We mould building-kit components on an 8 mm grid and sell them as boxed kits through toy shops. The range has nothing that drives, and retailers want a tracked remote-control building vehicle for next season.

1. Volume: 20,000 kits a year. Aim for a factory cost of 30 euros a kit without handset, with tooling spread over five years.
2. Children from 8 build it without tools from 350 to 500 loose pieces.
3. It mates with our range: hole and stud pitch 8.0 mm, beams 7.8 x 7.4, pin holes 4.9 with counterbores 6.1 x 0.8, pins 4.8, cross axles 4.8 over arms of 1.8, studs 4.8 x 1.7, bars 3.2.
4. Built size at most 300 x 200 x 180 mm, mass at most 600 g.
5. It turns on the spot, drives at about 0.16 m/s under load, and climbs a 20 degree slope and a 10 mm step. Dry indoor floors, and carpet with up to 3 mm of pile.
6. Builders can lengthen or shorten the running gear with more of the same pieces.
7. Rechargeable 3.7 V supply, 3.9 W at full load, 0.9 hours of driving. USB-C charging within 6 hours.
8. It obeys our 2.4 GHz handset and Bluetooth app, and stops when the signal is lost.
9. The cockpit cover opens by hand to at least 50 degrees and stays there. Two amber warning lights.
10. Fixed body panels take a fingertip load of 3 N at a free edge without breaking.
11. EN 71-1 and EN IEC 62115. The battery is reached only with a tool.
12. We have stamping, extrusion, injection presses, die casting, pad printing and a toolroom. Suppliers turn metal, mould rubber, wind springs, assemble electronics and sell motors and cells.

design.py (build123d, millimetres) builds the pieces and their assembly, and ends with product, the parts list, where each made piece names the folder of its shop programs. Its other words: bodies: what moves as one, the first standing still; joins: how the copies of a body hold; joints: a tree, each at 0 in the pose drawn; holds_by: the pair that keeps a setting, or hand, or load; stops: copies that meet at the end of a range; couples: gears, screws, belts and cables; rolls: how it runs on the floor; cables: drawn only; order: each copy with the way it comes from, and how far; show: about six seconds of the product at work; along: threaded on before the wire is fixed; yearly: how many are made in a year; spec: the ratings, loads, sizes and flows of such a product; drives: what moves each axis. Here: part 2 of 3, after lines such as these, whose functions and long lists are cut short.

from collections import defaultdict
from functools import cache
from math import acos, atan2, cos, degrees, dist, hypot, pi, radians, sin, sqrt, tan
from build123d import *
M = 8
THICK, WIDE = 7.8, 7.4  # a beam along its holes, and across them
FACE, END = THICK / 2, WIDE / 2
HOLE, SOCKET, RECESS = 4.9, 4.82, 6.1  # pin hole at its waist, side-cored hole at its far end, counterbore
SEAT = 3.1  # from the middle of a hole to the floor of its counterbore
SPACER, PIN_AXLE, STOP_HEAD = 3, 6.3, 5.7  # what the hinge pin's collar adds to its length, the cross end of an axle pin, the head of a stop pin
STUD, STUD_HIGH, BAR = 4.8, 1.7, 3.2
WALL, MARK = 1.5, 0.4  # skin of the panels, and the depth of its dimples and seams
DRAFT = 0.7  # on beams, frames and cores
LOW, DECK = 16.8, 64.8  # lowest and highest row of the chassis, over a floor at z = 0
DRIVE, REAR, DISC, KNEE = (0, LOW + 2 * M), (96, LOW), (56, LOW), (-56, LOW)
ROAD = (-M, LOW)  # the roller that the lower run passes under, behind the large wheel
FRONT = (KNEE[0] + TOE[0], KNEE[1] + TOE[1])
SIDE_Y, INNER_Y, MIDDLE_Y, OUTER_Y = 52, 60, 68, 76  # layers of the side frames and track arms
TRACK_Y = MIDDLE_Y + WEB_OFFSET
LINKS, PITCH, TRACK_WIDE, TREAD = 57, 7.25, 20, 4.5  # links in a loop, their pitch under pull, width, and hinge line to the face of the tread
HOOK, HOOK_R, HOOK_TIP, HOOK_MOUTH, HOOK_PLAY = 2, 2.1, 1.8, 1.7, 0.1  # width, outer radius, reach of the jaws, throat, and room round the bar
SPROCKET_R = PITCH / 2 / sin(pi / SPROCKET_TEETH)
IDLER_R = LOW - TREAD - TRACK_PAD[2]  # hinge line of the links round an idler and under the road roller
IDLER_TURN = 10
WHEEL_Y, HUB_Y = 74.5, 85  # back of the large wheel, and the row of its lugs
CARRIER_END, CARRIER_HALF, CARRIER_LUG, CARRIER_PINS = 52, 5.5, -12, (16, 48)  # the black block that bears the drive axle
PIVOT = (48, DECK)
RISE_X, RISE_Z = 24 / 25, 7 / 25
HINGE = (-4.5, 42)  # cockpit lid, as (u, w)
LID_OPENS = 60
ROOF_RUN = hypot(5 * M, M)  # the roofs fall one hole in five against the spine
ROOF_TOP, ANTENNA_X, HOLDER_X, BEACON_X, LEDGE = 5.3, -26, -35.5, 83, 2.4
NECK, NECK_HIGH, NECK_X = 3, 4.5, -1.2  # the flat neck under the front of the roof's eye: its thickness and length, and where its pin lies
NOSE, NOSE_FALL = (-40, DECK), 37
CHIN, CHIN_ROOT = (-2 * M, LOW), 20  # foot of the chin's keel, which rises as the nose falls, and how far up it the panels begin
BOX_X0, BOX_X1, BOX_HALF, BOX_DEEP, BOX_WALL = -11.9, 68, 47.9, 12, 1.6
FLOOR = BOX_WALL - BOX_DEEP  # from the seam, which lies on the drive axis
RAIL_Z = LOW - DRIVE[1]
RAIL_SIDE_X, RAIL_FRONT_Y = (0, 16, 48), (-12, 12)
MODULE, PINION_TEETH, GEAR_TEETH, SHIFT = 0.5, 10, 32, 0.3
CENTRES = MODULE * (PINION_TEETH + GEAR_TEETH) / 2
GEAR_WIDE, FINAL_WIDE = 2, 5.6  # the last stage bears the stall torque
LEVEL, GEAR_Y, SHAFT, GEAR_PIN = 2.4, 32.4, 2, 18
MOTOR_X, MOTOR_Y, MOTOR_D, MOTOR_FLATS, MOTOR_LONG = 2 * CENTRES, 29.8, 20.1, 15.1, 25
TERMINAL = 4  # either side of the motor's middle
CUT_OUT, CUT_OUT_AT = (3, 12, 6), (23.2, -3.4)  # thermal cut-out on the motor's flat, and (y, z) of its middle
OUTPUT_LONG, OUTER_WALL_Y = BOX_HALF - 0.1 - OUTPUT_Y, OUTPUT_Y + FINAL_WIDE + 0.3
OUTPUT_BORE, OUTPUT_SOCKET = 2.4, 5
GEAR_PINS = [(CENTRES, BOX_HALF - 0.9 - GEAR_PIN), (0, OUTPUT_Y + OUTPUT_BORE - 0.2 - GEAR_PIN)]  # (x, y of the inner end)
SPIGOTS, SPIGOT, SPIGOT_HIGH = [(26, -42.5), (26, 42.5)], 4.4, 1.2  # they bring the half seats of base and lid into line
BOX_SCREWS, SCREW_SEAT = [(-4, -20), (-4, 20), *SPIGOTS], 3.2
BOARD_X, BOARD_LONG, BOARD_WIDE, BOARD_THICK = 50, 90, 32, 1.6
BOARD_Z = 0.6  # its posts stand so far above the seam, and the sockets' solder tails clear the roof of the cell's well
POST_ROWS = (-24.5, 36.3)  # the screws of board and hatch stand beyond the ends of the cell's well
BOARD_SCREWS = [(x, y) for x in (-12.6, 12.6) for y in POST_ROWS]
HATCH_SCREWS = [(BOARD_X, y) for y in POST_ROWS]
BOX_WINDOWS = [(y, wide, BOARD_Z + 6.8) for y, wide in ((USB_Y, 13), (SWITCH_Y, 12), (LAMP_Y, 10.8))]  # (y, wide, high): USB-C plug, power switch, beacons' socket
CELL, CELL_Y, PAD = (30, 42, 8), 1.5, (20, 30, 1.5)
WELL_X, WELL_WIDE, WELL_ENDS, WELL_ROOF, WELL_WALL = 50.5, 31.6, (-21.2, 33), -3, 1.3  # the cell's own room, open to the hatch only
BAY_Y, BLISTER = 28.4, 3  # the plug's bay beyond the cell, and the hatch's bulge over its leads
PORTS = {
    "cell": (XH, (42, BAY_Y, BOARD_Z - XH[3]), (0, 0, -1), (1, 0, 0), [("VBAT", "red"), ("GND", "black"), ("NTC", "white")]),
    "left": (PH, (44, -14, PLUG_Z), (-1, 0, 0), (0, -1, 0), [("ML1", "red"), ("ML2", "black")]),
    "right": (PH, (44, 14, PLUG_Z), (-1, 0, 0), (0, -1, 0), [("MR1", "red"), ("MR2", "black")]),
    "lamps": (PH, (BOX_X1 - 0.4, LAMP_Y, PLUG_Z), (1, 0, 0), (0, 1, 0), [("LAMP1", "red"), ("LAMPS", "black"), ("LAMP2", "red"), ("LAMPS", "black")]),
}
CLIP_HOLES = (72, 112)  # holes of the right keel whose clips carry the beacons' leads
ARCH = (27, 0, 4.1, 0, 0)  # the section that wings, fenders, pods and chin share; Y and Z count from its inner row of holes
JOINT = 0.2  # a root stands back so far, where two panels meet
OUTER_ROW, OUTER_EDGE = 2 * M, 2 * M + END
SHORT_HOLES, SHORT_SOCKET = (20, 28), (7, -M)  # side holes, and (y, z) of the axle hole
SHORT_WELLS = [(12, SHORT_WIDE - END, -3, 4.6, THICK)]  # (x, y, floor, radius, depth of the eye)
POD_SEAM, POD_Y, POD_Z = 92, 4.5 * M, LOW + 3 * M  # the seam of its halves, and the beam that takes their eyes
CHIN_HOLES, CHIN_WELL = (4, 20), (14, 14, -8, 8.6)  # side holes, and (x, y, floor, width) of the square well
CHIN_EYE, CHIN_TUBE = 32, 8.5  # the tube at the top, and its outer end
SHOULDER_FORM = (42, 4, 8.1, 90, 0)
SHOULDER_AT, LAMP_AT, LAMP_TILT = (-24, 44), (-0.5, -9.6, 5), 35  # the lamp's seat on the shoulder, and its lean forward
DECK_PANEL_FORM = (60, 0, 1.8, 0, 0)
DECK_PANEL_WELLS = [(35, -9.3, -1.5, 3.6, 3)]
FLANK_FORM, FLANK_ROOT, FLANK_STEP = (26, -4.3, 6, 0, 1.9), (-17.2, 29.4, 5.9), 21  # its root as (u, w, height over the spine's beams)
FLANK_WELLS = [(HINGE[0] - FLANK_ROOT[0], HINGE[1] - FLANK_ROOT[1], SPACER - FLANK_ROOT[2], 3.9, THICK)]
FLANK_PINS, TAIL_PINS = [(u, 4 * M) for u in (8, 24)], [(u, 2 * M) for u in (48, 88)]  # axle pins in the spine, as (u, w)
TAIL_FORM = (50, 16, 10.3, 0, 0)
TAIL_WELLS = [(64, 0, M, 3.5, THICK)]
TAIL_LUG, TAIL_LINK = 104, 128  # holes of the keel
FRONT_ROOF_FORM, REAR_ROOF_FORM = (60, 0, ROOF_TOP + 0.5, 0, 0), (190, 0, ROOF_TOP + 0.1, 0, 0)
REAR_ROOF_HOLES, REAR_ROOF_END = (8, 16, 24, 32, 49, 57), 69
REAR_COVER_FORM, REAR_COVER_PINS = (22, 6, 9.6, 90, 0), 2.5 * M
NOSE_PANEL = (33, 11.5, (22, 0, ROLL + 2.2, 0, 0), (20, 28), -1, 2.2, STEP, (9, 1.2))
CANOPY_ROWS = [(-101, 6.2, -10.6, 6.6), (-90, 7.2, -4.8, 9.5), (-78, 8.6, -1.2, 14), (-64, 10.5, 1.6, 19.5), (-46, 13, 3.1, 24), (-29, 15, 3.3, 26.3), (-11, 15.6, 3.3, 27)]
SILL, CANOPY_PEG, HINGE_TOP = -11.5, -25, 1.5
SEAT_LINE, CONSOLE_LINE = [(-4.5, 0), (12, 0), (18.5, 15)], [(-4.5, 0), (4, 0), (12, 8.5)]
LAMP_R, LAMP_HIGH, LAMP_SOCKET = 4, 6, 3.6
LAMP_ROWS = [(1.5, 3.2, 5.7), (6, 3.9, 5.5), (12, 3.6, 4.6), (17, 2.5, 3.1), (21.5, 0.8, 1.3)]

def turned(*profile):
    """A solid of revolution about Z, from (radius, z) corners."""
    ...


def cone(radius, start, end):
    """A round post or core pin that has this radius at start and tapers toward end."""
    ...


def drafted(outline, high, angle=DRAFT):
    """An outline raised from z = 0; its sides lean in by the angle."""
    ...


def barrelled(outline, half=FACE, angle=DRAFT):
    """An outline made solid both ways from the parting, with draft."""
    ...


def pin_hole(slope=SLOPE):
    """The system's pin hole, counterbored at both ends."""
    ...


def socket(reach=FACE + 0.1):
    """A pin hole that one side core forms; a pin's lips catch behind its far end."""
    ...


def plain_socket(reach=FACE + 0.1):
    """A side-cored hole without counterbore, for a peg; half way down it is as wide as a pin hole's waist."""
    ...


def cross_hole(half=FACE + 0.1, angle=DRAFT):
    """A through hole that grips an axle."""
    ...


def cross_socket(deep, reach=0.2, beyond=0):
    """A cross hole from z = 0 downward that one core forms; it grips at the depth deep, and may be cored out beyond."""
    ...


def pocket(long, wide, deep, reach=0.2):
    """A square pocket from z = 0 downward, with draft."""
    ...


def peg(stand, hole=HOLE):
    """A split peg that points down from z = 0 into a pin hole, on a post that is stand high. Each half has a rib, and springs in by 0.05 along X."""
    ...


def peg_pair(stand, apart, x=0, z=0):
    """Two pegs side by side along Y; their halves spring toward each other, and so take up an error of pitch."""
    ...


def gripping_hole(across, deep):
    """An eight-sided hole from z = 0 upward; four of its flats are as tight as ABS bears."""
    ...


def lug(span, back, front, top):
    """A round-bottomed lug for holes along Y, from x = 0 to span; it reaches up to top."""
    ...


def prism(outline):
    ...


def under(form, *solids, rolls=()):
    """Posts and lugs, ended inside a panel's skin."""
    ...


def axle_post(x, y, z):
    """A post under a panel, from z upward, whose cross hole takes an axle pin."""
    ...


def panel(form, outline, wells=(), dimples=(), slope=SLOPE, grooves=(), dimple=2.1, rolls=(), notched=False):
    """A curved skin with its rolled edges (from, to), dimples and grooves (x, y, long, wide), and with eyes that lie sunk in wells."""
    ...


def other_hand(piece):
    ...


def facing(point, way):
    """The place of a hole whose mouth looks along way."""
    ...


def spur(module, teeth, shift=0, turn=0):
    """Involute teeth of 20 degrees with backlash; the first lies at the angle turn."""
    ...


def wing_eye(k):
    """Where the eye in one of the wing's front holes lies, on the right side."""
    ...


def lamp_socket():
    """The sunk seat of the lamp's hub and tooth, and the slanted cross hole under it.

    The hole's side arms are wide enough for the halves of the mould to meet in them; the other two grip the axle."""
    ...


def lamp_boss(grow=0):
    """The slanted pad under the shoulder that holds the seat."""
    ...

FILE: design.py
def shoulder_holes():
    """The rear hole, which takes a pin from the wing's upper eye, and the open front hole."""
    x, y, z = wing_eye(0)
    return [(x - SHOULDER_AT[0], y - M - SHOULDER_AT[1], z - DECK - FACE), (-17, -1.5, -2.1)]


@cache
def make_shoulder_right():
    """Its origin is the root of its peg, on the deck."""
    outline = [(-23.5, -21), (-20.5, -23), (3, -21.6), (10.6, -15), (10.6, 3.6), (3.3, 3.5), (-21.5, 2.6), (-21.5, -8), (-23.5, -8.5)]
    with BuildPart() as shoulder:
        add(panel(SHOULDER_FORM, outline, dimples=[(-17, -9.5)]))
        lugs = [lug(0, -SEAT, END - 0.3, 6).moved(Pos(*hole)) for hole in shoulder_holes()]
        add(under(SHOULDER_FORM, *lugs, peg(9), lamp_boss()))
        add(lamp_socket(), mode=Mode.SUBTRACT)
        with Locations(*[facing(hole, (0, 1, 0)) for hole in shoulder_holes()]):
            add(socket(M), mode=Mode.SUBTRACT)
    return shoulder.part


def make_shoulder_left():
    return other_hand(make_shoulder_right())


@cache
def make_deck_panel_right():
    outline = [(-3.6, -9), (0, -14), (5, -15.4), (39, -15.4), (41, -12), (38, 3.9), (-15, 3.9), (-15, 0.5), (-3.6, -3)]
    with BuildPart() as deck:
        add(panel(DECK_PANEL_FORM, outline, DECK_PANEL_WELLS))
        add(under(DECK_PANEL_FORM, *[peg(2).moved(Pos(x, 0)) for x in (0, 2 * M)]))
    return deck.part


def make_deck_panel_left():
    return other_hand(make_deck_panel_right())


def flank_posts():
    return [(u - FLANK_ROOT[0], w - FLANK_ROOT[1], 0.1 - FLANK_ROOT[2]) for u, w in FLANK_PINS]


@cache
def make_flank_left():
    """The long orange panel; X runs up the spine from the axle hole in its root, which carries the flank's tip."""
    outline = [(JOINT, 0), (FLANK_STEP, 0), (FLANK_STEP, -FACE), (73, -4.4), (89, -4.4), (91, -1.4), (85, 4.8), (9, 15.2), (JOINT, 15.6)]
    rolls = [(JOINT, FLANK_STEP)]
    with BuildPart() as flank:
        add(panel(FLANK_FORM, outline, FLANK_WELLS, [(14, 1)], 0, rolls=rolls))  # the hinge's hole grips its pin, and has no draft
        add(under(FLANK_FORM, lug(0, -9.4, -0.3, M).moved(Rot(0, 0, 90)), *[axle_post(*post) for post in flank_posts()], rolls=rolls))
        with Locations(facing((JOINT, 0, 0), (-1, 0, 0))):
            add(cross_socket(M), mode=Mode.SUBTRACT)
    return flank.part


def make_flank_right():
    return other_hand(make_flank_left())


@cache
def make_lower_flank_left():
    """z = 0 lies on the spine's beams."""
    skin, rail = 8, 5 * M
    with BuildSketch() as outline:
        with Locations((0, 21.1 / 2)):
            SlotCenterToCenter(21.1, WIDE, rotation=90)
    with BuildPart() as flank:
        with BuildSketch(Plane.XY.offset(skin - WALL / 2)):
            Polygon((-24.5, 25.2), (-20, 22), (30, -1), (rail, -1), (rail, 24.5), (6, 25.2), align=None)
            with Locations((34.4, 21)):
                Rectangle(2.4, 3, mode=Mode.SUBTRACT)  # window beside the upper eye
        extrude(amount=WALL)
        with BuildSketch(Plane.XY.offset(skin + WALL / 2)):
            Polygon((3, 15), (31, 1.5), (35, 1.5), (35, 16), align=None)
        extrude(amount=0.6, taper=30)  # raised facet
        with Locations((rail, 0, skin)):
            add(barrelled(outline.sketch))
        with Locations(*[(rail, w, skin + FACE) for w in (14.5, 0.8)]):
            Box(WIDE - 2.2, 6.2, 5.6, mode=Mode.SUBTRACT)
        with Locations((rail, 14.5, skin - FACE)):
            Box(WIDE - 2.2, 6.2, 5.6, mode=Mode.SUBTRACT)
        with Locations(*[(rail, w, skin) for w in (21.1, M)]):
            add(pin_hole(), mode=Mode.SUBTRACT)
        with Locations((4 * M, 2 * M)):
            add(peg(skin))
        with Locations((rail, 0)):
            add(peg(skin - FACE + 0.3))
    return flank.part


def make_lower_flank_right():
    return other_hand(make_lower_flank_left())


@cache
def make_tail_panel_left():
    outline = [(44.1, -3.5), (56, -3), (100, -1), (116.5, 2), (133.5, 19.4), (132, 21.8), (74.5, 24.6), (44.1, 24.4)]
    with BuildPart() as tail:
        add(panel(TAIL_FORM, outline, TAIL_WELLS, [(65, 20)], grooves=[(52, 10, 1, 40), *[(46.7, w + 0.5, 1.8, 4.6) for w in (0, M, 2 * M)]]))
        add(under(TAIL_FORM, *[axle_post(u, w, 0.1) for u, w in TAIL_PINS]))
    return tail.part


def make_tail_panel_right():
    return other_hand(make_tail_panel_left())


def chin_holes():
    """They take the pins from the keel."""
    return {(0, -1, 0): [(x, 0, 0) for x in CHIN_HOLES]}


def chin_bore(reach=FACE + 0.1):
    """A pin hole in the tube's outer end, cored on through the tube."""
    with BuildPart() as bore:
        add([socket(reach), cone(SOCKET / 2, -SEAT - 0.3, -CHIN_TUBE - 0.1)])
    return bore.part.moved(facing((CHIN_EYE, CHIN_TUBE - FACE, 0), (0, 1, 0)))


def chin_well(grow=0):
    """The square well, or the cup that stands so far round it."""
    x, y, floor, wide = CHIN_WELL
    with BuildSketch() as mouth:
        RectangleRounded(wide + 2 * grow, wide + 2 * grow, 1.6 + grow)
    return drafted(mouth.sketch, 3 * M, -DRAFT).moved(Pos(x, y, floor - grow))


@cache
def make_chin_panel_a():
    """One cheek of the chin. X runs up the keel, and the skin rolls over into a tube at the top."""
    outline = [(0.1, -FACE), (CHIN_EYE, -FACE), (CHIN_EYE, CHIN_TUBE), (CHIN_EYE - END, CHIN_TUBE), (25, 13.5), (21, OUTER_EDGE), (0.1, OUTER_EDGE)]
    with BuildPart() as cheek:
        add(panel(ARCH, outline, dimples=[(CHIN_WELL[0], 1.2)]))
        web = Box(FACE, FACE + CHIN_TUBE, M, align=Align.MIN, mode=Mode.PRIVATE).moved(Pos(CHIN_EYE - FACE, -FACE, 0))
        add(under(ARCH, chin_well(1.2), web, *[lug(0.6, -END, SEAT, M).moved(Pos(x, 0)) for x in CHIN_HOLES]))
        with Locations(facing((CHIN_EYE, 0, 0), (0, 1, 0))):
            add(turned((0, -FACE), (FACE, -FACE), (FACE, CHIN_TUBE), (0, CHIN_TUBE)))
        add([chin_well(), chin_bore()], mode=Mode.SUBTRACT)
        with Locations((*CHIN_WELL[:2], CHIN_WELL[2] - FACE + 0.8)):
            add(pin_hole(), mode=Mode.SUBTRACT)
        with Locations(*[facing(point, way) for way, points in chin_holes().items() for point in points]):
            add(socket(), mode=Mode.SUBTRACT)
    return cheek.part


def make_chin_panel_b():
    return other_hand(make_chin_panel_a())


def front_roof_ears():
    """Where the two axles pass: through the top holes of the spine's frames."""
    return [(0, 0), (-2 * M * 5 * M / ROOF_RUN, -2 * M * M / ROOF_RUN)]


@cache
def make_front_roof():
    half = [(3.8, 14), (-9, 14), (-41, 9), (-44.5, 7), (-44.5, 3.5), (-41, 1)]
    with BuildPart() as roof:
        add(panel(FRONT_ROOF_FORM, half + [(x, -y) for x, y in half[::-1]], dimples=[(-12, -7), (-12, 7)], grooves=[(-9, 0, 26, 0.8)]))
        ears = [lug(0, y - 1.5, y + 1.5, 9).moved(Pos(x, 0, z)) for x, z in front_roof_ears() for y in (-9.8, 9.8)]
        add(under(FRONT_ROOF_FORM, *ears, cone(END, 8, -1.2).moved(Pos(HOLDER_X + NECK_X, 0)), cone(2.9, 8, -0.5).moved(Pos(ANTENNA_X, 0))))
        with Locations(*[facing((x, s * 11.4, z), (0, s, 0)) for x, z in front_roof_ears() for s in (-1, 1)]):
            add(cross_socket(3.4), mode=Mode.SUBTRACT)
        with Locations((HOLDER_X + NECK_X, 0, ROOF_TOP + 0.5 - FACE)):
            add(socket(), mode=Mode.SUBTRACT)
        with Locations((ANTENNA_X, 0)):
            add(cone(BAR / 2 + 0.04, 7, -1), mode=Mode.SUBTRACT)
    return roof.part


@cache
def make_rear_roof():
    end, ledge = REAR_ROOF_END, LEDGE
    with BuildPart() as roof:
        scallops = [(x, s * 14.5) for x in (0.5, 8 * M) for s in (-1, 1)]
        add(panel(REAR_ROOF_FORM, [(-3.8, -16), (-3.8, 16), (end, 16), (end, -16)], dimples=scallops, dimple=3.4))
        add(under(REAR_ROOF_FORM, *[lug(REAR_ROOF_HOLES[-1], *sorted((s * 8.9, s * 15.8)), 6) for s in (-1, 1)]))
        with BuildSketch(Plane.XZ):
            Polygon((end - 1.5, ROOF_TOP - 0.8), (end - 1.5, ledge - WALL), (BEACON_X + 4.5, ledge - WALL), (BEACON_X + 4.5, ledge), (end + 2, ledge), (end, ROOF_TOP - 0.8), align=None)
        extrude(amount=16, both=True)  # ledge for the beacons
        with Locations(*[(BEACON_X, s * M, ledge) for s in (-1, 1)]):
            Cylinder(STUD / 2, 2 * STUD_HIGH - 0.8)
        with Locations(*[(BEACON_X, s * M, ledge - WALL) for s in (-1, 1)]):
            add(gripping_hole(3.06, M), mode=Mode.SUBTRACT)  # takes a 3 mm lamp up to its flange
        with Locations(*[facing((x, s * 12, 0), (0, s, 0)) for x in REAR_ROOF_HOLES for s in (-1, 1)]):
            add(socket(), mode=Mode.SUBTRACT)
        with Locations(*[facing((x, s * 16, 0), (0, s, 0)) for x in (0, ROOF_RUN) for s in (-1, 1)]):
            add(cross_socket(WIDE), mode=Mode.SUBTRACT)
    return roof.part


@cache
def make_rear_cover():
    """An arch across the tail, notched for the spine."""
    half = [(10, 15.9), (-5, 15.9), (-5, 27.6), (17, 27.6), (21, 24)]
    with BuildPart() as cover:
        add(panel(REAR_COVER_FORM, half + [(x, -y) for x, y in half[::-1]]))
        add(under(REAR_COVER_FORM, *[axle_post(0, s * REAR_COVER_PINS, 0.1) for s in (-1, 1)]))
    return cover.part


# ---- Cockpit and trim
@cache
def canopy_hull(depth=0):
    """The canopy's outer body, or the one that lies so far inside it."""
    sections = []
    for u, top, high, sill in CANOPY_ROWS:
        lean = (sill - top) / (high - SILL)
        inset = depth * hypot(1, lean)
        edge = [(top + depth * lean - inset, high - depth), (sill + 6 * lean - inset, SILL - 6)]
        with BuildSketch(Plane.YZ.offset(u)) as section:
            Polygon(*edge, *[(-y, z) for y, z in edge[::-1]], align=None)
        sections.append(section.sketch)
    with BuildPart() as hull:
        loft(sections)
    return hull.part


@cache
def make_canopy():
    half = [(-99, 8), (-70, 22), (-63, 21), (-52, 18.4), (-34, 18.8), (-13, 20.6)]
    top = CANOPY_ROWS[-1][2]
    with BuildPart() as canopy:
        add(canopy_hull())
        add(canopy_hull(WALL), mode=Mode.SUBTRACT)
        add(prism(half + [(u, -y) for u, y in half[::-1]]), mode=Mode.INTERSECT)
        split(bisect_by=Plane.XY.offset(SILL))
        with Locations((CANOPY_PEG + M / 2, 0, top - 0.4)):
            with GridLocations(M, M, 2, 4):
                Cylinder(STUD / 2, STUD_HIGH + 0.4, align=(Align.CENTER, Align.CENTER, Align.MIN))
        add(peg_pair(0.8, M, CANOPY_PEG, HINGE_TOP))
    return canopy.part


@cache
def make_hinge_link():
    """Its back rests on the post when the lid is shut, and its heel meets the spine when it is open."""
    rest = 4 * M + END - HINGE[1]
    heel = degrees(-acos(sqrt(1 - ((rest + 2.2) / 6.6) ** 2))) + LID_OPENS
    with BuildSketch() as outline:
        Circle(END)
        SlotCenterPoint((3.3 * cos(radians(heel)), 3.3 * sin(radians(heel))), (0, 0), 4.4)
        Polygon((CANOPY_PEG - 4, rest), (-6, rest), (0, -2), (0, HINGE_TOP), (CANOPY_PEG - 4, HINGE_TOP), align=None)
    with BuildPart() as link:
        add(barrelled(outline.sketch))
        add(pin_hole(0), mode=Mode.SUBTRACT)  # grips the hinge pin
        with Locations((-9, HINGE_TOP - FACE), (-17, HINGE_TOP - FACE)):
            add(pin_hole(), mode=Mode.SUBTRACT)
        with Locations(facing((CANOPY_PEG, HINGE_TOP - FACE, 0), (0, 1, 0))):
            add(plain_socket(), mode=Mode.SUBTRACT)
    return link.part


def bent_strip(line, depth=0):
    """All that lies under a seat's or console's upper face, or under a face so far below it."""
    (x0, z0), (x1, z1), (x2, z2) = line
    lean = (z2 - z1) / (x2 - x1)
    lift = WALL - depth
    knee = x1 - lift * (hypot(1, lean) - 1) / lean
    with BuildPart() as solid:
        with BuildSketch(Plane.XZ):
            Polygon((x0 - 30, z0 + lift), (knee, z1 + lift), (knee + (z2 - z1) / lean, z2 + lift), (x2 + 30, z2 + lift), (x2 + 30, -30), (x0 - 30, -30), align=None)
        extrude(amount=40, both=True)
    return solid.part


def cockpit_fitting(line, narrow):
    half = [(line[0][0], 15.6), (3.8, 15.6), (line[1][0] + 0.5, narrow), (line[2][0] + 1, narrow - 1.5)]
    with BuildPart() as fitting:
        add(bent_strip(line))
        add(bent_strip(line, WALL), mode=Mode.SUBTRACT)
        add(prism(half + [(x, -y) for x, y in half[::-1]]), mode=Mode.INTERSECT)
        add(peg_pair(0.5, 3 * M))
    return fitting.part


def make_seat():
    return cockpit_fitting(SEAT_LINE, 9)


def make_console():
    return cockpit_fitting(CONSOLE_LINE, 8.5)


@cache
def lamp_tooth(depth=0):
    """The lamp's tooth, or the body that lies so far inside it; both reach below the hub."""
    sections = []
    for x, half, top in LAMP_ROWS[1:-1] if depth else LAMP_ROWS:
        with BuildSketch(Plane.YZ.offset(x)) as section:
            with Locations((0, top - depth)):
                Trapezoid(2 * (half - depth) + 0.6, M, 87, align=(Align.CENTER, Align.MAX))
            fillet(section.vertices().group_by(Axis.Y)[-1], 0.7 * (half - depth))
        sections.append(section.sketch)
    with BuildPart() as tooth:
        loft(sections)
    return tooth.part


@cache
def make_front_lamp():
    """A hollow tooth on a round hub with a cross hole."""
    with BuildPart() as lamp:
        add(lamp_tooth())
        add(lamp_tooth(1.3), mode=Mode.SUBTRACT)
        split(bisect_by=Plane.XY)
        add(turned((0, 0), (LAMP_R, 0), (LAMP_R - 0.1, LAMP_HIGH - 0.4), (LAMP_R - 0.5, LAMP_HIGH), (0, LAMP_HIGH)))
        with Locations((0, 0, LAMP_HIGH / 2)):
            add(cross_hole(), mode=Mode.SUBTRACT)
    return lamp.part


@cache
def make_beacon():
    """A round plate whose bore grips a stud."""
    with BuildPart() as beacon:
        add(turned((0, 0), (3.8, 0), (3.8, 0.9), (3.45, 0.9), (3.45, 2.6), (3.8, 2.6), (3.8, 4), (STUD / 2, 4), (STUD / 2, 4 + STUD_HIGH), (0, 4 + STUD_HIGH)))
        add(gripping_hole(STUD, 3), mode=Mode.SUBTRACT)
    return beacon.part


@cache
def make_antenna():
    """z = 0 lies on the roof."""
    with BuildPart() as antenna:
        add(turned((0, -6), (1.3, -6), (BAR / 2, -5.5), (BAR / 2, 1), (1.3, 1.6), (0, 1.6)))
        with Locations(Rot(0, 4, 0)):  # the whip stands upright on the sloping roof
            add(turned((0, 0), (1.1, 0), (0.75, 49), (0, 49)))
            with Locations((0, 0, 49.3)):
                Sphere(1.4, rotation=(90, 0, 0))
    return antenna.part


# ---- Power box, with its origin on the drive axis, in the seam of the two shells
def box_outline(inset=0):
    with BuildSketch() as outline:
        with Locations(((BOX_X0 + BOX_X1) / 2, 0)):
            RectangleRounded(BOX_X1 - BOX_X0 - 2 * inset, 2 * (BOX_HALF - inset), 3 - inset)
    return outline.sketch


def box_shell():
    """What base and lid share, drawn as the lid: walls, motor cradles and the bearings of the gears."""
    with BuildSketch() as room:
        add(box_outline(BOX_WALL))
        for s in (-1, 1):
            with Locations((BOX_X0, s * (MOTOR_Y + 1.3))):
                Rectangle(MOTOR_X + 9.5 - BOX_X0, 2.3, align=(Align.MIN, Align.CENTER), mode=Mode.SUBTRACT)
            with Locations((0, s * (GEAR_Y + LEVEL - 6.2))):
                Rectangle(3.8, 12, mode=Mode.SUBTRACT)  # holds the output's pin, and takes the middle gear's thrust
            with Locations((CENTRES, s * (MOTOR_Y - 0.5))):
                Rectangle(3.8, 3, mode=Mode.SUBTRACT)  # holds the inner end of the other pin
            with Locations((BOX_X0, s * (OUTER_WALL_Y + 1.15))):
                Rectangle(29, 2.1, align=(Align.MIN, Align.CENTER), mode=Mode.SUBTRACT)
            with Locations((MOTOR_X, s * 14)):
                Rectangle(MOTOR_FLATS + 3.2, 1.2, mode=Mode.SUBTRACT)
            with Locations((SPIGOTS[0][0], s * (BOX_HALF - 3))):
                Rectangle(3, 4, mode=Mode.SUBTRACT)
        with Locations(*BOX_SCREWS):
            Circle(3.6, mode=Mode.SUBTRACT)
    with BuildPart() as shell:
        add(drafted(box_outline(), BOX_DEEP))
        add(drafted(room.sketch, -FLOOR), mode=Mode.SUBTRACT)
        with Locations((MOTOR_X, 0, -FLOOR - 1)):
            Box(1.4, 2 * (MOTOR_Y - MOTOR_LONG) - 0.2, 2.6)  # stop between the motors
        for s in (-1, 1):
            with BuildSketch(Plane.XZ.offset(s * 14)):
                with Locations((MOTOR_X, 0)):
                    Circle(MOTOR_D / 2 + 0.05)
                    Trapezoid(MOTOR_FLATS + 0.5, MOTOR_D + 4, 90 - DRAFT, mode=Mode.INTERSECT)
            extrude(amount=2, both=True, mode=Mode.SUBTRACT)
            bearings = [(MOTOR_X, 3.15, MOTOR_Y - 1, GEAR_Y + 1), (0, END + 0.05, OUTER_WALL_Y - 1, BOX_HALF + 1)]
            bearings += [(x, SHAFT / 2 + 0.02, y - 0.1, y + GEAR_PIN + 0.1) for x, y in GEAR_PINS]
            for x, radius, start, end in bearings:
                with BuildSketch(Plane.XZ.offset(s * (start + end) / 2)):
                    with Locations((x, 0)):
                        Circle(radius)
                        Trapezoid(2 * radius + 0.6, 0.5, 45, align=(Align.CENTER, Align.MIN))  # lead-in
                extrude(amount=(end - start) / 2, both=True, mode=Mode.SUBTRACT)
    return shell.part


def box_windows(windows):
    """Notches in the rear wall's rim, drawn as on the lid."""
    with BuildPart() as notches:
        with BuildSketch(Plane.YZ.offset(BOX_X1)):
            for y, wide, high in windows:
                with Locations((y, 0)):
                    Trapezoid(wide, high, 88, align=(Align.CENTER, Align.MIN))
        extrude(amount=2, both=True)
    return notches.part


def well_outline(inset=0, radius=0):
    with BuildSketch() as outline:
        with Locations((WELL_X, sum(WELL_ENDS) / 2)):
            Rectangle(WELL_WIDE - 2 * inset, WELL_ENDS[1] - WELL_ENDS[0] - 2 * inset)
        if radius:
            fillet(outline.vertices(), radius)
    return outline.sketch


def socket_size(port):
    """Length along the contacts, thickness and depth."""
    pitch, beyond, thick, deep, *_ = PORTS[port][0]
    return pitch * (len(PORTS[port][-1]) - 1) + beyond, thick, deep


def contacts(port):
    """(net, colour of the lead, place in the mouth) of each contact, from the first."""
    series, mouth, _, along, leads = PORTS[port]
    return [(net, colour, Vector(mouth) + Vector(along) * series[0] * (k - (len(leads) - 1) / 2)) for k, (net, colour) in enumerate(leads)]


def box_rail_holes():
    holes = {(0, s, 0): [(x, s * (BOX_HALF - FACE), RAIL_Z) for x in RAIL_SIDE_X] for s in (-1, 1)}
    return holes | {(-1, 0, 0): [(BOX_X0 + FACE, y, RAIL_Z) for y in RAIL_FRONT_Y]}


@cache
def make_box_base():
    with BuildPart() as base:
        add(box_shell())
        mirror(about=Plane.XY, mode=Mode.REPLACE)
        with Locations((0, 0, FLOOR - 0.2)):
            add(drafted(well_outline(-WELL_WALL), WELL_ROOF + WELL_WALL - FLOOR + 0.2))
        with Locations((0, 0, -BOX_DEEP)):
            add(drafted(well_outline(0, 0.8), BOX_DEEP + WELL_ROOF), mode=Mode.SUBTRACT)
        with Locations((WELL_X, CELL_Y + CELL[1] / 2 + 0.9, WELL_ROOF)):
            add(pocket(WELL_WIDE + 0.5, 1.1, 2.5))  # keeps the cell out of the plug's bay
        with Locations((*PORTS["cell"][1][:2], WELL_ROOF - 0.1)):
            Box(*[size + 0.6 for size in socket_size("cell")[:2]], WELL_WALL + 0.2, align=(Align.CENTER, Align.CENTER, Align.MIN), mode=Mode.SUBTRACT)
        with Locations(*HATCH_SCREWS):
            add(cone(2.5, FLOOR, WELL_ROOF + 1))
            add(cone(0.9, -BOX_DEEP, WELL_ROOF - 0.2), mode=Mode.SUBTRACT)  # pilots for 2.2 tapping screws
        with Locations(*[(BOARD_X + x, y) for x, y in BOARD_SCREWS]):
            add(cone(2.5, FLOOR, BOARD_Z))  # the board stands on these posts
            add(cone(0.9, BOARD_Z, FLOOR + 1), mode=Mode.SUBTRACT)
        with Locations(*SPIGOTS):
            add(turned((0, 0), (SPIGOT / 2, 0), (SPIGOT / 2, SPIGOT_HIGH - 0.3), (SPIGOT / 2 - 0.3, SPIGOT_HIGH), (0, SPIGOT_HIGH)))
        with Locations(*BOX_SCREWS):
            add(cone(0.9, SPIGOT_HIGH, FLOOR + 2), mode=Mode.SUBTRACT)
        for way, points in box_rail_holes().items():
            for point in points:
                with Locations(Plane(point, (way[1], -way[0], 0), (0, 0, 1)).location):
                    add(lug(0, -SEAT, END - 0.2, -BOX_DEEP - RAIL_Z + 0.5))
            with Locations(*[facing(point, way) for point in points]):
                add(socket(), mode=Mode.SUBTRACT)
    return base.part


@cache
def make_box_lid():
    with BuildPart() as lid:
        add(box_shell())
        with Locations(*BOX_SCREWS):
            add(cone(2.4, BOX_DEEP, SCREW_SEAT), mode=Mode.SUBTRACT)
            Cylinder(1.2, M, mode=Mode.SUBTRACT)
        with BuildSketch():
            with Locations(SPIGOTS[0]):
                Circle(SPIGOT / 2 + 0.02)
            with Locations(SPIGOTS[1]):
                SlotOverall(SPIGOT + 0.5, SPIGOT + 0.04, rotation=90)  # oblong toward the other, for the shrinkage
        extrude(amount=SPIGOT_HIGH + 0.2, mode=Mode.SUBTRACT)
        add(box_windows(BOX_WINDOWS), mode=Mode.SUBTRACT)
    return lid.part


def blister_outline(inset=0):
    with BuildSketch() as outline:
        with Locations((WELL_X, BAY_Y - 0.4)):
            RectangleRounded(WELL_WIDE - 2 * inset, 9.6 - 2 * inset, 2.4 - inset)
    return outline.sketch


@cache
def make_hatch():
    """Shuts the cell's well; z = 0 lies on the box. Its lips enter the well's two ends."""
    with BuildSketch() as plate:
        add(well_outline(-BOX_WALL, 2))
        with Locations((BOARD_X, sum(POST_ROWS) / 2)):
            SlotCenterToCenter(POST_ROWS[1] - POST_ROWS[0], 6.4, rotation=90)
    with BuildPart() as hatch:
        add(drafted(well_outline(0.25, 1), 1.5))
        add(drafted(well_outline(1.4), 1.5, -DRAFT), mode=Mode.SUBTRACT)
        with Locations((WELL_X, CELL_Y)):
            Box(2 * WELL_WIDE, CELL[1] + 0.6, M, mode=Mode.SUBTRACT)
        extrude(plate.sketch, -BOX_WALL)
        with Locations((0, 0, -BLISTER - BOX_WALL)):
            add(drafted(blister_outline(), BLISTER + 0.1, -DRAFT))
        with Locations((0, 0, -BLISTER)):
            add(drafted(blister_outline(BOX_WALL), BLISTER, -DRAFT), mode=Mode.SUBTRACT)
        with Locations(*HATCH_SCREWS):
            Cylinder(1.2, M, mode=Mode.SUBTRACT)
    return hatch.part


@cache
def make_pinion():
    with BuildPart() as pinion:
        extrude(spur(MODULE, PINION_TEETH, SHIFT), 3)
        Cylinder(SHAFT / 2 - 0.05, M, mode=Mode.SUBTRACT)  # pressed over the shaft's knurl, which is drawn plain
    return pinion.part


@cache
def make_cluster_gear(next_wide=GEAR_WIDE):
    with BuildPart() as gear:
        extrude(spur(MODULE, GEAR_TEETH, -SHIFT, 180 / GEAR_TEETH), GEAR_WIDE)
        extrude(spur(MODULE, PINION_TEETH, SHIFT), LEVEL + next_wide + 0.2)
        Cylinder(SHAFT / 2 + 0.07, 3 * M, mode=Mode.SUBTRACT)
    return gear.part


def make_long_cluster_gear():
    return make_cluster_gear(FINAL_WIDE)

@cache
def make_output_gear():
    """It turns on the end of the middle gear's pin and in the box's wall; its hub has a socket for the drive axle."""
    with BuildPart() as gear:
        extrude(spur(MODULE, GEAR_TEETH, -SHIFT, 180 / GEAR_TEETH), FINAL_WIDE)
        add(turned((4.2, GEAR_WIDE), (5.6, GEAR_WIDE), (5.7, FINAL_WIDE), (4.1, FINAL_WIDE)), mode=Mode.SUBTRACT)  # cored between hub and rim
        add(cone(END - 0.05, FINAL_WIDE, OUTPUT_LONG))
        add(cone(SHAFT / 2 + 0.1, 0, OUTPUT_BORE), mode=Mode.SUBTRACT)
        with Locations((0, 0, OUTPUT_LONG)):
            add(cross_socket(OUTPUT_SOCKET), mode=Mode.SUBTRACT)
    return gear.part


@cache
def make_board():
    with BuildPart() as board:
        with BuildSketch():
            Rectangle(BOARD_WIDE, BOARD_LONG)
            with Locations(*BOARD_SCREWS):
                Circle(1.2, mode=Mode.SUBTRACT)
        extrude(amount=BOARD_THICK)
    return board.part


# ---- Bought parts
@cache
def make_motor():
    """Can motor FA-130; its front lies on z = 0, and its terminals stand on the flat that looks along +Y."""
    with BuildPart() as motor:
        for inset, top, long in ((0, 0, MOTOR_LONG - 5), (1, 5 - MOTOR_LONG, 5)):
            with BuildSketch(Plane.XY.offset(top)):
                Circle((MOTOR_D - inset) / 2)
                Rectangle(MOTOR_D + 1, MOTOR_FLATS - inset, mode=Mode.INTERSECT)
            extrude(amount=-long)
        add(turned((0, -MOTOR_LONG - 2.3), (4.95, -MOTOR_LONG - 2.3), (4.95, 0), (3.075, 0), (3.075, 1.7), (0, 1.7)))
        Cylinder(SHAFT / 2 + 0.02, 5.2, mode=Mode.SUBTRACT)
        with Locations(*[(x, MOTOR_FLATS / 2, 2 - MOTOR_LONG) for x in (-TERMINAL, TERMINAL)]):
            Box(0.4, 3, 2)  # terminals
    return motor.part


def make_motor_shaft():
    return turned((0, -2.5), (SHAFT / 2, -2.5), (SHAFT / 2, 9.2), (0.8, 9.4), (0, 9.4))


def make_thermal_switch():
    """Thermal cut-out; x = 0 lies on the motor's can."""
    with BuildPart() as switch:
        Box(*CUT_OUT, align=(Align.MIN, Align.CENTER, Align.CENTER))
    return switch.part


def make_gear_pin():
    return turned((0, 0), (0.8, 0), (SHAFT / 2, 0.2), (SHAFT / 2, GEAR_PIN - 0.2), (0.8, GEAR_PIN), (0, GEAR_PIN))


def make_socket(port):
    """Its mouth lies on z = 0; a slot in one wall takes the plug's key. Its pins are left off"""
    (long, thick, deep), (*_, wall, mouth, _) = socket_size(port), PORTS[port][0]
    with BuildPart() as housing:
        Box(long, thick, deep, align=(Align.CENTER, Align.CENTER, Align.MAX))
        Box(long - 2 * wall, thick - 2 * wall, 2 * mouth, mode=Mode.SUBTRACT)
        with Locations((0, thick / 2, 0)):
            Box(long - 3.6, thick / 2, mouth, mode=Mode.SUBTRACT)
    return housing.part


def make_plug(port):
    (long, thick, _), (*_, wall, mouth, proud) = socket_size(port), PORTS[port][0]
    with BuildPart() as plug:
        Box(long - 2 * wall + 0.02, thick - 2 * wall + 0.02, mouth - 0.1, align=(Align.CENTER, Align.CENTER, Align.MAX))
        chamfer(plug.edges().group_by(Axis.Z)[0], 0.3)
        Box(long, thick - 0.3, proud, align=(Align.CENTER, Align.CENTER, Align.MIN))
        with Locations((0, thick / 2 - wall, 0)):
            Box(long - 3.8, wall + 0.3, mouth / 2 - 0.1, align=(Align.CENTER, Align.CENTER, Align.MAX))  # key
    return plug.part


def make_pad():
    with BuildPart() as pad:
        Box(*PAD, align=(Align.CENTER, Align.CENTER, Align.MIN))
    return pad.part


def make_cell():
    with BuildPart() as cell:
        Box(*CELL, align=(Align.CENTER, Align.CENTER, Align.MIN))
        fillet(cell.edges().filter_by(Axis.Y), 2.4)
    return cell.part


def make_screw(long):
    return turned((0, -long), (0.2, -long), (1.1, 1.75 - long), (1.1, 0), (2.1, 0), (2.1, 1.05), (1.4, 1.8), (0, 1.8))


@cache
def make_led():
    with BuildPart() as led:
        add(turned((0, 0), (1.9, 0), (1.9, 1), (1.5, 1), (1.5, 3.66), (0, 3.66)))
        with Locations((0, 0, 3.66)):
            Sphere(1.5)
        with BuildSketch():
            SlotOverall(3.6, 1.6)
        extrude(amount=-4)  # heat-shrink over the legs and their joints
    return led.part


# ---- The tracks: hinge points round sprocket and idlers, clockwise as seen from the left
def rim(centre, radius, angle):
    return centre[0] + radius * sin(radians(angle)), centre[1] + radius * cos(radians(angle))


def wrap(centre, radius, start, end):
    return [rim(centre, radius, start + (end - start) * k / 90) for k in range(91)]


def leaves(a, radius_a, b, radius_b):
    """The angle at which the chain leaves wheel a for wheel b."""
    return degrees(atan2(b[0] - a[0], b[1] - a[1]) - acos((radius_a - radius_b) / dist(a, b))) % 360


def track_points():
    """The links lie taut from wheel to wheel, with a bar at the top of the sprocket; what slack there is lies in the play of their hooks."""
    wheels = [(DRIVE, SPROCKET_R), (REAR, IDLER_R), (ROAD, IDLER_R), (FRONT, IDLER_R), (DRIVE, SPROCKET_R)]
    angles = [0, *[leaves(*a, *b) for a, b in zip(wheels, wheels[1:])], 360]
    corners = [point for wheel, start, end in zip(wheels, angles, angles[1:]) for point in wrap(*wheel, start, end)]
    path = [(a[0] + (b[0] - a[0]) * k / steps, a[1] + (b[1] - a[1]) * k / steps) for a, b in zip(corners, corners[1:]) for steps in [int(4 * dist(a, b)) + 1] for k in range(steps)]
    short, long = PITCH - 2 * HOOK_PLAY, PITCH
    for _ in range(20):
        pitch, points = (short + long) / 2, path[:1]
        for a, b in zip(path, path[1:] + path[:1]):
            near, far = dist(a, points[-1]), dist(b, points[-1])
            if far >= pitch:
                points.append(tuple(p + (q - p) * (pitch - near) / (far - near) for p, q in zip(a, b)))
        short, long = (pitch, long) if len(points) > LINKS else (short, pitch)
    return points[:LINKS] + path[:1]


# ---- The building instructions: each copy's place, what it is joined to, and the way it goes in
X, Y, Z = Vector(1, 0, 0), Vector(0, 1, 0), Vector(0, 0, 1)
U, W = Vector(RISE_X, 0, RISE_Z), Vector(-RISE_Z, 0, RISE_X)
ROOF_X, ROOF_Z = (U * 5 - W).normalized(), (U + W * 5).normalized()
NOSE_X = Vector(-cos(radians(NOSE_FALL)), 0, -sin(radians(NOSE_FALL)))
NOSE_Z = Vector(NOSE_X.Z, 0, -NOSE_X.X)
CHIN_X, CHIN_Z = Vector(NOSE_X.X, 0, -NOSE_X.Z), Vector(NOSE_Z.X, 0, -NOSE_Z.Z)
SIDES = {-1: "left", 1: "right"}
places, bodies, joins, order, named = defaultdict(list), defaultdict(list), [], [], {}


def at(xz, y):
    return Vector(xz[0], y, xz[1])


def spine(u, w, y):
    return at(PIVOT, y) + U * u + W * w


def move(way, travel):
    if way is None:
        return {}
    return {"path": [list(v) for v in way]} if isinstance(way, list) else {"from": list(way), "travel": travel}


def join(copy, others, how):
    joins.extend([copy, other, how] for other in others)


def put(steps, piece, origin, along, axis, way=None, snap=(), press=(), body="chassis", travel=130):
    """One copy, with its own X along `along` and its Z along `axis`; it comes from `way`."""
    places[piece].append(Location(Plane(origin, along, axis)))
    copy = f"{piece}-{len(places[piece])}"
    bodies[body].append(copy)
    join(copy, snap, "snap")
    join(copy, press, "press")
    steps.append({"put": [copy], **move(way, travel)})
    return copy


def pins(steps, host, points, way, piece="Pin", body="chassis", along=None):
    """Pins pushed into one piece, each with its collar at one of the points."""
    along = along or (Y if abs(way.Y) < 0.5 else X)
    copies = [put([], piece, point, along, way, snap=[host], body=body) for point in points]
    steps.append({"put": copies, **move(way, 30)})
    return copies


def fit(steps, name, group, way, travel=130):
    """What was built aside goes on as one."""
    steps.extend([{"group": name, "steps": group}, {"put": ["@" + name], **move(way, travel)}])


def hand(name, along, axis, wide):
    """Of two mirrored panels, the one whose wide side lies toward `wide`."""
    return f"{name} {'A' if axis.cross(along).dot(wide) > 0 else 'B'}"


def screws(points, z, way):
    """Screws of the power box, with their heads at z from its seam."""
    order.append({"put": [put([], "Screw", at(DRIVE, 0) + Vector(x, y, z), X, way) for x, y in points], **move(way, 40)})


def connector(steps, piece, port, way, **held):
    """A socket or its plug, at one of the board's ports."""
    _, mouth, looks, along, _ = PORTS[port]
    return put(steps, piece, at(DRIVE, 0) + Vector(mouth), along, looks, way, **held)


def build_power_box():
    seam = at(DRIVE, 0)
    base = put(order, "Box base", seam, X, Z)
    for s, side in SIDES.items():
        out, motor = Y * s, []
        shaft = lambda x, level: seam + X * x + out * (GEAR_Y + level * LEVEL)
        # each pin is laid into its seats with its own two gears, and the motor last; the loose gears roll into mesh as they come down
        for (x, y), gears in zip(GEAR_PINS[::-1], ({1: "Cluster gear", 3: "Output gear"}, {0: "Cluster gear", 2: "Long cluster gear"})):
            steps = []
            put(steps, "Gear pin", seam + X * x + out * y, X, out)
            for k, name in gears.items():
                named[side, k] = put(steps, name, shaft(x, k), X, out, out, body=f"{side} drive" if k == 3 else f"{side} gear {k + 1}")
            fit(order, f"{side} {'middle' if x else 'output'} shaft", steps, Z)
        can = seam + X * MOTOR_X + out * MOTOR_Y
        named[side, "motor"] = put([], "Motor", can, Z * s, out)
        named[side, "shaft"] = put([], "Motor shaft", can, Z, out, body=f"{side} rotor")
        motor.append({"put": [named[side, "motor"], named[side, "shaft"]]})
        flat = seam + X * (MOTOR_X + MOTOR_FLATS / 2) + out * CUT_OUT_AT[0] + Z * CUT_OUT_AT[1]
        join(put(motor, "Thermal switch", flat, X, Z, X), [named[side, "motor"]], "glue")
        named[side, -1] = put(motor, "Pinion", shaft(MOTOR_X, 0), X, out, out, press=[named[side, "shaft"]], body=f"{side} rotor")
        fit(order, f"{side} motor", motor, Z)

    # the board goes in and the motors are plugged while the box is open
    steps = []
    board = put(steps, "Board", seam + X * BOARD_X + Z * BOARD_Z, X, Z)
    for port, piece in (("cell", "Cell socket"), ("left", "Motor socket"), ("right", "Motor socket"), ("lamps", "Lamp socket")):
        named[port, "socket"] = connector(steps, piece, port, -Z if port == "cell" else Z)
        join(board, [named[port, "socket"]], "solder")
    fit(order, "board", steps, Z)
    screws([(BOARD_X + x, y) for x, y in BOARD_SCREWS], BOARD_Z + BOARD_THICK, Z)
    for side in SIDES.values():
        connector(order, "Motor plug", side, [-X * 6, Z * 30], press=[named[side, "socket"]])
    put(order, "Box lid", seam, X, Z, Z)
    screws(BOX_SCREWS, SCREW_SEAT, Z)

    # the cell goes in and is plugged from below, also on the built model
    put(order, "Cell", seam + Vector(WELL_X, CELL_Y, WELL_ROOF - CELL[2]), X, Z, -Z, travel=40)
    connector(order, "Cell plug", "cell", -Z, press=[named["cell", "socket"]], travel=40)
    steps = []
    hatch = put(steps, "Hatch", seam - Z * BOX_DEEP, X, Z)
    join(put(steps, "Cell pad", seam + Vector(WELL_X, CELL_Y, -BOX_DEEP), X, Z, Z), [hatch], "glue")
    fit(order, "hatch", steps, -Z, 40)
    screws(HATCH_SCREWS, -BOX_DEEP - BOX_WALL, -Z)
    for s, side in SIDES.items():
        named[side, "long pins"] = pins(order, base, [Vector(x, s * 6 * M, LOW) for x in RAIL_SIDE_X], Y * s, "Long pin")
    return base


def build_deck_half(s):
    """A deck frame with its half of the nose beam and of the spine."""
    side, out, steps, middle, layer = SIDES[s], Y * s, [], s * M / 2, s * 1.5 * M
    deck = put(steps, "Frame 5x11", Vector(2 * M, s * 3.5 * M, DECK), X, Z)
    p = pins(steps, deck, [Vector(x, s * M, DECK) for x in (-16, 0, 16, PIVOT[0])], -out)
    nose = put(steps, "Nose beam", at(NOSE, middle), X, -Y, -out, snap=p[:2])
    post = put(steps, "Beam 4", Vector(16, middle, DECK), Z, Y, -out, snap=p[2:3])
    frame = put(steps, "Frame 5x7", spine(24, 16, middle), U, Y, -out, snap=p[3:])
    p = pins(steps, post, [spine(-24, 32, s * M)], out) + pins(steps, frame, [spine(u, w, s * M) for u, w in ((0, 32), (16, 32), (32, 0), (48, 0))], out)
    top = put(steps, "Beam 7", spine(-24, 32, layer), U, Y, out, snap=p[:3])
    keel = put(steps, "Beam 13", spine(32, 0, layer), U, Y, out, snap=p[3:])
    for u in CLIP_HOLES if s > 0 else ():
        put(steps, "Lead clip", spine(u, 0, middle), out, U, -out, snap=[keel])
    p = pins(steps, keel, [spine(u, 0, s * M) for u in (56, 96)], -out)
    struts = [put(steps, name, spine(u, 0, middle), W, Y, -out, snap=[pin]) for name, u, pin in zip(("Beam 5", "Beam 4"), (56, 96), p)]
    p = [pins(steps, strut, [spine(u, 16, s * M)], out)[0] for strut, u in zip(struts, (56, 96))]
    waist = put(steps, "Beam 9", spine(32, 16, layer), U, Y, out, snap=p)
    named[side, "deck pins"] = pins(steps, deck, [Vector(x, s * 6 * M, DECK) for x in (0, 16, 48)], out)
    named.update({(side, "deck"): deck, (side, "top"): top, (side, "keel"): keel, (side, "waist"): waist, (side, "post"): post, (side, "spine"): frame, (side, "nose"): nose})
    return steps, [nose, frame, *struts]


def build_side(s):
    """Two upright frames that tie the box to the deck and carry a track."""
    side, out, steps = SIDES[s], Y * s, []
    deck, row_at = named[side, "deck pins"], lambda x, y, k: Vector(x, s * y, LOW + k * M)
    front = put(steps, "Frame 5x7", row_at(-16, SIDE_Y, 3), Z, Y, snap=deck[:1])
    pin = put(steps, "Long pin", row_at(-36, SIDE_Y, 1), Y, X, -X, snap=[front])
    put(steps, "Sleeve black", row_at(-24, SIDE_Y, 1), Y, X, [X * 8.1, out * 30], snap=[pin])
    named[side, "arm pin"], pin = pins(steps, front, [row_at(-32, 7 * M, k) for k in (0, 2)], out)
    put(steps, "Sleeve", row_at(-32, INNER_Y, 2), X, Y, out, snap=[pin])
    fit(order, f"{side} front frame", steps, out)

    steps, block = [], []
    rear = put(steps, "Frame 5x7 black", row_at(32, SIDE_Y, 3), Z, Y, snap=deck[1:])
    p = [pins(steps, rear, [row_at(x, 7 * M, 2)], out, piece)[0] for x, piece in zip(CARRIER_PINS, ("Pin", "Axle pin"))]
    carrier = put(block, "Wheel carrier", at(DRIVE, s * INNER_Y), X, out, snap=p[:1], press=p[1:])
    for k, piece in ((1, "Pin"), (2, "Pin grey")):
        pins(block, carrier, [row_at(CARRIER_LUG - M / 2, INNER_Y, k)], -X, piece)
    fit(steps, f"{side} wheel carrier", block, out)
    p = pins(steps, rear, [row_at(x, 6 * M, 4) for x in (16, 48)], -out)
    beam = put(steps, "Beam 7 black", row_at(16, 5.5 * M, 4), X, Y, -out, snap=p)
    p = pins(steps, beam, [row_at(x, 5 * M, 4) for x in (56, 64)], -out)
    named[side, "pod beam"] = put(steps, "Cranked beam", row_at(56, POD_Y, 4), X, -Y, -out, snap=p)
    fit(order, f"{side} rear frame", steps, out)


def build_pod(s):
    """Two short orange panels, root to root, beside the track."""
    side, out = SIDES[s], Y * s
    steps, (eye_x, row_y, floor, _, deep) = [], SHORT_WELLS[0]
    seam = Vector(POD_SEAM, s * (POD_Y + M / 2 + SPACER + 0.1 + deep - floor), POD_Z + row_y)
    p = pins(order, named[side, "pod beam"], [Vector(POD_SEAM + k * eye_x, s * (POD_Y + M / 2), POD_Z) for k in (-1, 1)], out, "Hinge pin black")
    axle = put(steps, "Axle 2", seam - Z * SHORT_SOCKET[0] + out * SHORT_SOCKET[1], Y, X)
    for way, pin in zip((-X, X), p):
        put(steps, hand("Pod panel", way, out, -Z), seam, way, out, way, snap=[pin], press=[axle])
    fit(order, f"{side} pod", steps, out)


def build_chassis():
    (left, left_middle), (right, right_middle), deck = build_deck_half(-1), build_deck_half(1), []
    deck.extend(left)
    for a, b, point in zip(left_middle, right_middle, (Vector(-24, 0, DECK), spine(16, 0, 0), spine(56, 8, 0), spine(96, 8, 0))):
        join(b, pins(deck, a, [point], Y), "snap")
    fit(deck, "right deck half", right, Y)
    build_side(-1)
    fit(order, "deck", deck, Y)
    build_side(1)


def idler_x(s):
    return X.rotate(Axis.Y, s * IDLER_TURN)


def idler_axle(s, centre, colour, body):
    """A headed axle with its flanged wheel, built aside."""
    out, steps = Y * s, []
    axle = put(steps, f"Headed axle {colour}", at(centre, s * (OUTER_Y + 7.3)), idler_x(s), out, body=body)
    put(steps, "Flanged wheel", at(centre, s * (OUTER_Y + 4.1)), idler_x(s), out, -out, press=[axle], body=body)
    return axle, steps


def build_track_unit(s):
    side, out = SIDES[s], Y * s
    long, drive, low = named[side, "long pins"], f"{side} drive", lambda x, y: Vector(x, s * y, LOW)
    bent = put(order, "Bent beam", at(KNEE, s * INNER_Y), X, -Y, out, snap=[long[0], named[side, "arm pin"]])
    rear = put(order, "Beam 11", low(16, INNER_Y), X, Y, out, snap=long[1:])

    # front arm and idler
    knee = pins(order, bent, [at(KNEE, s * 8 * M)], out, "Long pin")
    axle = put(order, "Axle 2 red", low(-40, 8 * M), X, out, out, press=[bent])
    put(order, "Bush", low(-40, MIDDLE_Y), X, Y, out, press=[axle])
    put(order, "Road roller", at(ROAD, s * 8 * M), X, out, out, snap=[bent], body=f"{side} road roller")
    front_axle, steps = idler_axle(s, FRONT, "brown", f"{side} front idler")
    arm = put(steps, "Front arm", at(KNEE, s * OUTER_Y), X, -Y, -out, snap=knee)
    put(steps, "Drum", at(FRONT, s * TRACK_Y), idler_x(s), out, -out, press=[front_axle], body=f"{side} front idler")
    axle = put(steps, "Axle 2", low(-40, OUTER_Y), Y, X, X, press=[arm])
    put(steps, "Bush", low(-36, OUTER_Y), Y, X, X, press=[axle])
    fit(order, f"{side} front arm", steps, out)

    # fairing inside the loop
    p = pins(order, rear, [low(x, 8 * M) for x in (40, 64)], out)
    eye = put(order, "Eye pin", low(40, MIDDLE_Y), Z, Y, out, snap=p[:1])
    block = put(order, "Cross block", low(40, MIDDLE_Y) + Z * M, out, Z, Z, snap=[eye])
    axle = put(order, "Axle 3 red", low(40, OUTER_Y) + Z * M, Y, X, X, press=[block])
    put(order, hand("Fairing", X, out, Z), low(44, OUTER_Y) + Z * M, X, out, X, press=[axle])

    # rear arm, disc roller and idler
    steps, disc = [], []
    middle = put(steps, "Straight connector", at(DISC, s * OUTER_Y), X, Y)
    axle = put(steps, "Axle 2", low(44, OUTER_Y), Y, X, -X, press=[middle])
    put(steps, "Bush", low(40, OUTER_Y), Y, X, -X, press=[axle])
    axle = put(steps, "Axle 4", low(76, OUTER_Y), Y, X, X, press=[middle])
    for x, name in ((72, "Bush"), (80, "Bush black")):
        put(steps, name, low(x, OUTER_Y), Y, X, X, press=[axle])
    put(steps, "End connector", at(REAR, s * OUTER_Y), -X, Y, X, press=[axle])
    axle = put(disc, "Headed axle cream", at(DISC, s * (OUTER_Y + 7.3)), X, out, press=[middle])
    put(disc, "Disc roller", at(DISC, s * (OUTER_Y + 4.1)), X, out, -out, body=f"{side} disc")
    fit(steps, f"{side} disc roller", disc, out)
    put(steps, "Link beam", at(DISC, s * MIDDLE_Y), X, Y, -out, snap=p[1:], press=[axle])
    rear_axle, wheel = idler_axle(s, REAR, "cream", f"{side} rear idler")
    fit(steps, f"{side} rear wheel", wheel, out)
    put(steps, "Drum", at(REAR, s * TRACK_Y), idler_x(s), out, -out, press=[rear_axle], body=f"{side} rear idler")
    fit(order, f"{side} rear arm", steps, out)
    for centre, axle, end, way in ((FRONT, front_axle, "front", -X), (REAR, rear_axle, "rear", X)):
        put(order, "Pulley", at(centre, s * (SIDE_Y + 2)), idler_x(s), out, [-out * 6, way * 60], press=[axle], body=f"{side} {end} idler")

    # drive wheel and track
    axle = put(order, "Axle 4", at(DRIVE, s * (BOX_HALF - OUTPUT_SOCKET + 15.8)), X, out, out, press=[named[side, 3]], body=drive)
    sprocket = put(order, "Sprocket", at(DRIVE, s * TRACK_Y), Z, out, out, press=[axle], body=drive)
    points, links = [at(point, s * TRACK_Y) for point in track_points()], []
    for a, b in list(zip(points, points[1:]))[::-1]:
        normal = (b - a).cross(Y).normalized()
        steps = []  # the link comes with its pad
        links.append(put(steps, "Track link", (a + b) / 2, b - a, normal, snap=links[-1:]))
        put(steps, "Track pad", (a + b) / 2, b - a, normal, normal, snap=links[-1:], travel=12)
        fit(order, f"{side} link {len(links)}", steps, normal, 12)
    join(links[0], links[-1:], "snap")
    wheel = put(order, "Large wheel", at(DRIVE, s * WHEEL_Y), X, out, out, press=[sprocket], body=drive)

    # block between the wheel's lugs
    hub, steps = at(DRIVE, s * HUB_Y), []
    for k in (-1, 1):
        put(order, "Eye pin", hub + X * k * M, X * k, Z, [-X * k * 8.3, out * 30], snap=[wheel], body=drive)
    lower = put(steps, "Beam 3", hub - (X + Z) * M, X, Z, body=drive)
    p = pins(steps, lower, [hub + X * k * M - Z * M / 2 for k in (-1, 0, 1)], Z, "Long pin", drive)
    put(steps, "Sleeve", hub, X, Z, Z, body=drive)
    fit(order, f"{side} hub block", steps, -Z, 40)
    put(order, "Beam 3", hub + (Z - X) * M, X, Z, Z, snap=p, body=drive)


def build_nose():
    axle = put(order, "Axle 5", at(NOSE, 0), NOSE_X, Y, -Y, press=[named[side, "nose"] for side in SIDES.values()])
    eyes = [put(order, "Axle eye pin", at(NOSE, s * 2 * M), NOSE_X, Y, Y * s, press=[axle]) for s in SIDES]
    bar = put(order, "Beam 11 white", at(NOSE, -5 * M) + NOSE_X * M, Y, NOSE_X, [NOSE_X * 8.1, NOSE_Z * 40], snap=eyes)
    root, steps = at(NOSE, 0) + NOSE_X * 2 * M, []
    axle = put(steps, "Axle 5", root + NOSE_Z * NOSE_PANEL[5], NOSE_X, Y)
    for k, name in ((0, "Link beam white"), (-1, "Link beam"), (1, "Link beam")):
        put(steps, name, root + NOSE_Z * NOSE_PANEL[5] + Y * k * M, NOSE_X, Y, Y * (k or 1), press=[axle])
    for s, side in SIDES.items():
        p = pins(order, bar, [at(NOSE, s * (12 + x)) + NOSE_X * 1.5 * M for x in NOSE_PANEL[3]], NOSE_X)
        put(steps, f"Nose panel {side}", root + Y * s * 12, Y * s, NOSE_Z, Y * s, snap=p, press=[axle])
    fit(order, "nose", steps, NOSE_X, 40)


def build_chin_keel(base):
    """Two beams that rise from the box to the nose, keyed to the box at their foot."""
    steps, beams = [], {}
    axle = put(steps, "Axle 4", at(CHIN, 0), X, Y)
    for s in SIDES:
        beams[s] = put(steps, "Nose beam", at(CHIN, s * M / 2), CHIN_X, -Y, Y * s, press=[axle])
        put(steps, "Axle eye pin", at(CHIN, RAIL_FRONT_Y[s > 0]), X, Y, Y * s, snap=[base], press=[axle])
    fit(order, "chin keel", steps, [-X * 8.2, -Z * 70])
    return beams


def build_cheek(s, keel):
    """A chin panel and a short beam, on two long pins."""
    out, steps, on_keel = Y * s, [], lambda x, y: at(CHIN, s * y) + CHIN_X * (CHIN_ROOT + x)
    cheek = put(steps, hand("Chin panel", CHIN_X, CHIN_Z, out), on_keel(0, 2.5 * M), CHIN_X, CHIN_Z)
    join(keel, pins(steps, cheek, [on_keel(x, 2 * M) for x in CHIN_HOLES], -out, "Long pin", along=CHIN_X), "snap")
    put(steps, "Beam 5", on_keel(CHIN_HOLES[0] - M, 1.5 * M), CHIN_X, Y, -out)
    fit(order, f"{SIDES[s]} cheek", steps, [out * 8.1, CHIN_Z * 60])


def build_cabin():
    decks = [named[side, "deck"] for side in SIDES.values()]
    put(order, "Seat", Vector(-8, 0, DECK + FACE), X, Z, Z, press=decks)
    put(order, "Console", Vector(-24, 0, DECK + FACE), -X, Z, Z, press=decks)

    # roofs, each on two axles
    origin, steps = spine(48, 32, 0), []
    roof = put(order, "Front roof", origin, ROOF_X, ROOF_Z, ROOF_Z)
    for x, z in front_roof_ears():
        put(order, "Axle 3", origin + ROOF_X * x + ROOF_Z * z, ROOF_X, Y, -Y, press=[roof])
    top = origin + ROOF_Z * FRONT_ROOF_FORM[2]
    put(order, "Roof eye", top + ROOF_X * HOLDER_X + ROOF_Z * (NECK_HIGH + 0.1), -ROOF_Z, -Y, ROOF_Z, snap=[roof])
    put(order, "Antenna", top + ROOF_X * ANTENNA_X, ROOF_X, ROOF_Z, ROOF_Z, press=[roof])
    origin = spine(56, 32, 0)
    roof = put(steps, "Rear roof", origin, ROOF_X, ROOF_Z)
    for s in SIDES:
        stud = named[s, "beacon"] = origin + ROOF_X * BEACON_X + Y * s * M + ROOF_Z * LEDGE
        put(steps, "LED", stud - ROOF_Z * (WALL + 1), ROOF_X, ROOF_Z, -ROOF_Z, press=[roof])
        put(steps, "Beacon", stud, ROOF_X, ROOF_Z, ROOF_Z, press=[roof])
        hole = origin + ROOF_X * 4 * M
        put(steps, "Cross block", hole + Y * s * 2.5 * M, -ROOF_X, Y * s, Y * s, snap=pins(steps, roof, [hole + Y * s * 2 * M], Y * s))
    fit(order, "rear roof", steps, ROOF_Z)
    for x in (0, ROOF_RUN):
        put(order, "Axle 4", origin + ROOF_X * x, ROOF_X, Y, -Y, press=[roof])

    # the lid lies on its posts until the flanks take its pins
    steps = []
    canopy = put(steps, "Canopy", spine(*HINGE, 0), U, W, body="lid")
    for s, side in SIDES.items():
        named[side, "hinge"] = put(steps, "Hinge link", spine(*HINGE, s * M / 2), U, -Y, -W, press=[canopy], body="lid")
        named[side, "hinge pin"], = pins(steps, named[side, "hinge"], [spine(*HINGE, s * M)], Y * s, "Hinge pin", "lid")
    fit(order, "lid", steps, W)
    for s, side in SIDES.items():
        out, face = Y * s, spine(0, 0, s * (1.5 * M + FACE))
        keel, waist = named[side, "keel"], named[side, "waist"]
        root, steps = spine(*FLANK_ROOT[:2], face.Y + s * FLANK_ROOT[2]), []
        p = pins(order, named[side, "top"], [spine(u, w, s * 2 * M) for u, w in FLANK_PINS], out, "Axle pin", along=U)
        named[side, "flank"] = put(steps, f"Flank {side}", root, U, out, snap=[named[side, "hinge pin"]], press=p)
        axle = put(steps, "Axle 2", root, W, U, -U, press=[named[side, "flank"]])
        put(steps, hand("Flank tip", -U, out, W), root, -U, out, -U, press=[axle])
        fit(order, f"{side} flank", steps, out)
        put(order, f"Lower flank {side}", face, U, out, out, press=[keel, waist])
        p = pins(order, keel, [spine(TAIL_LINK, 0, s * 2 * M)], out, "Axle pin")
        put(order, "Link beam", spine(TAIL_LINK, 0, s * 2.5 * M), Z, Y, out, press=p)
        pins(order, keel, [spine(TAIL_LUG, 0, s * 2 * M)], out, "Stop pin")
        p = pins(order, keel, [spine(TAIL_WELLS[0][0], 0, s * 2 * M)], out)
        posts = pins(order, waist, [spine(u, w, s * 2 * M) for u, w in TAIL_PINS], out, "Axle pin", along=U)
        put(order, f"Tail panel {side}", face, U, out, out, snap=p, press=posts)
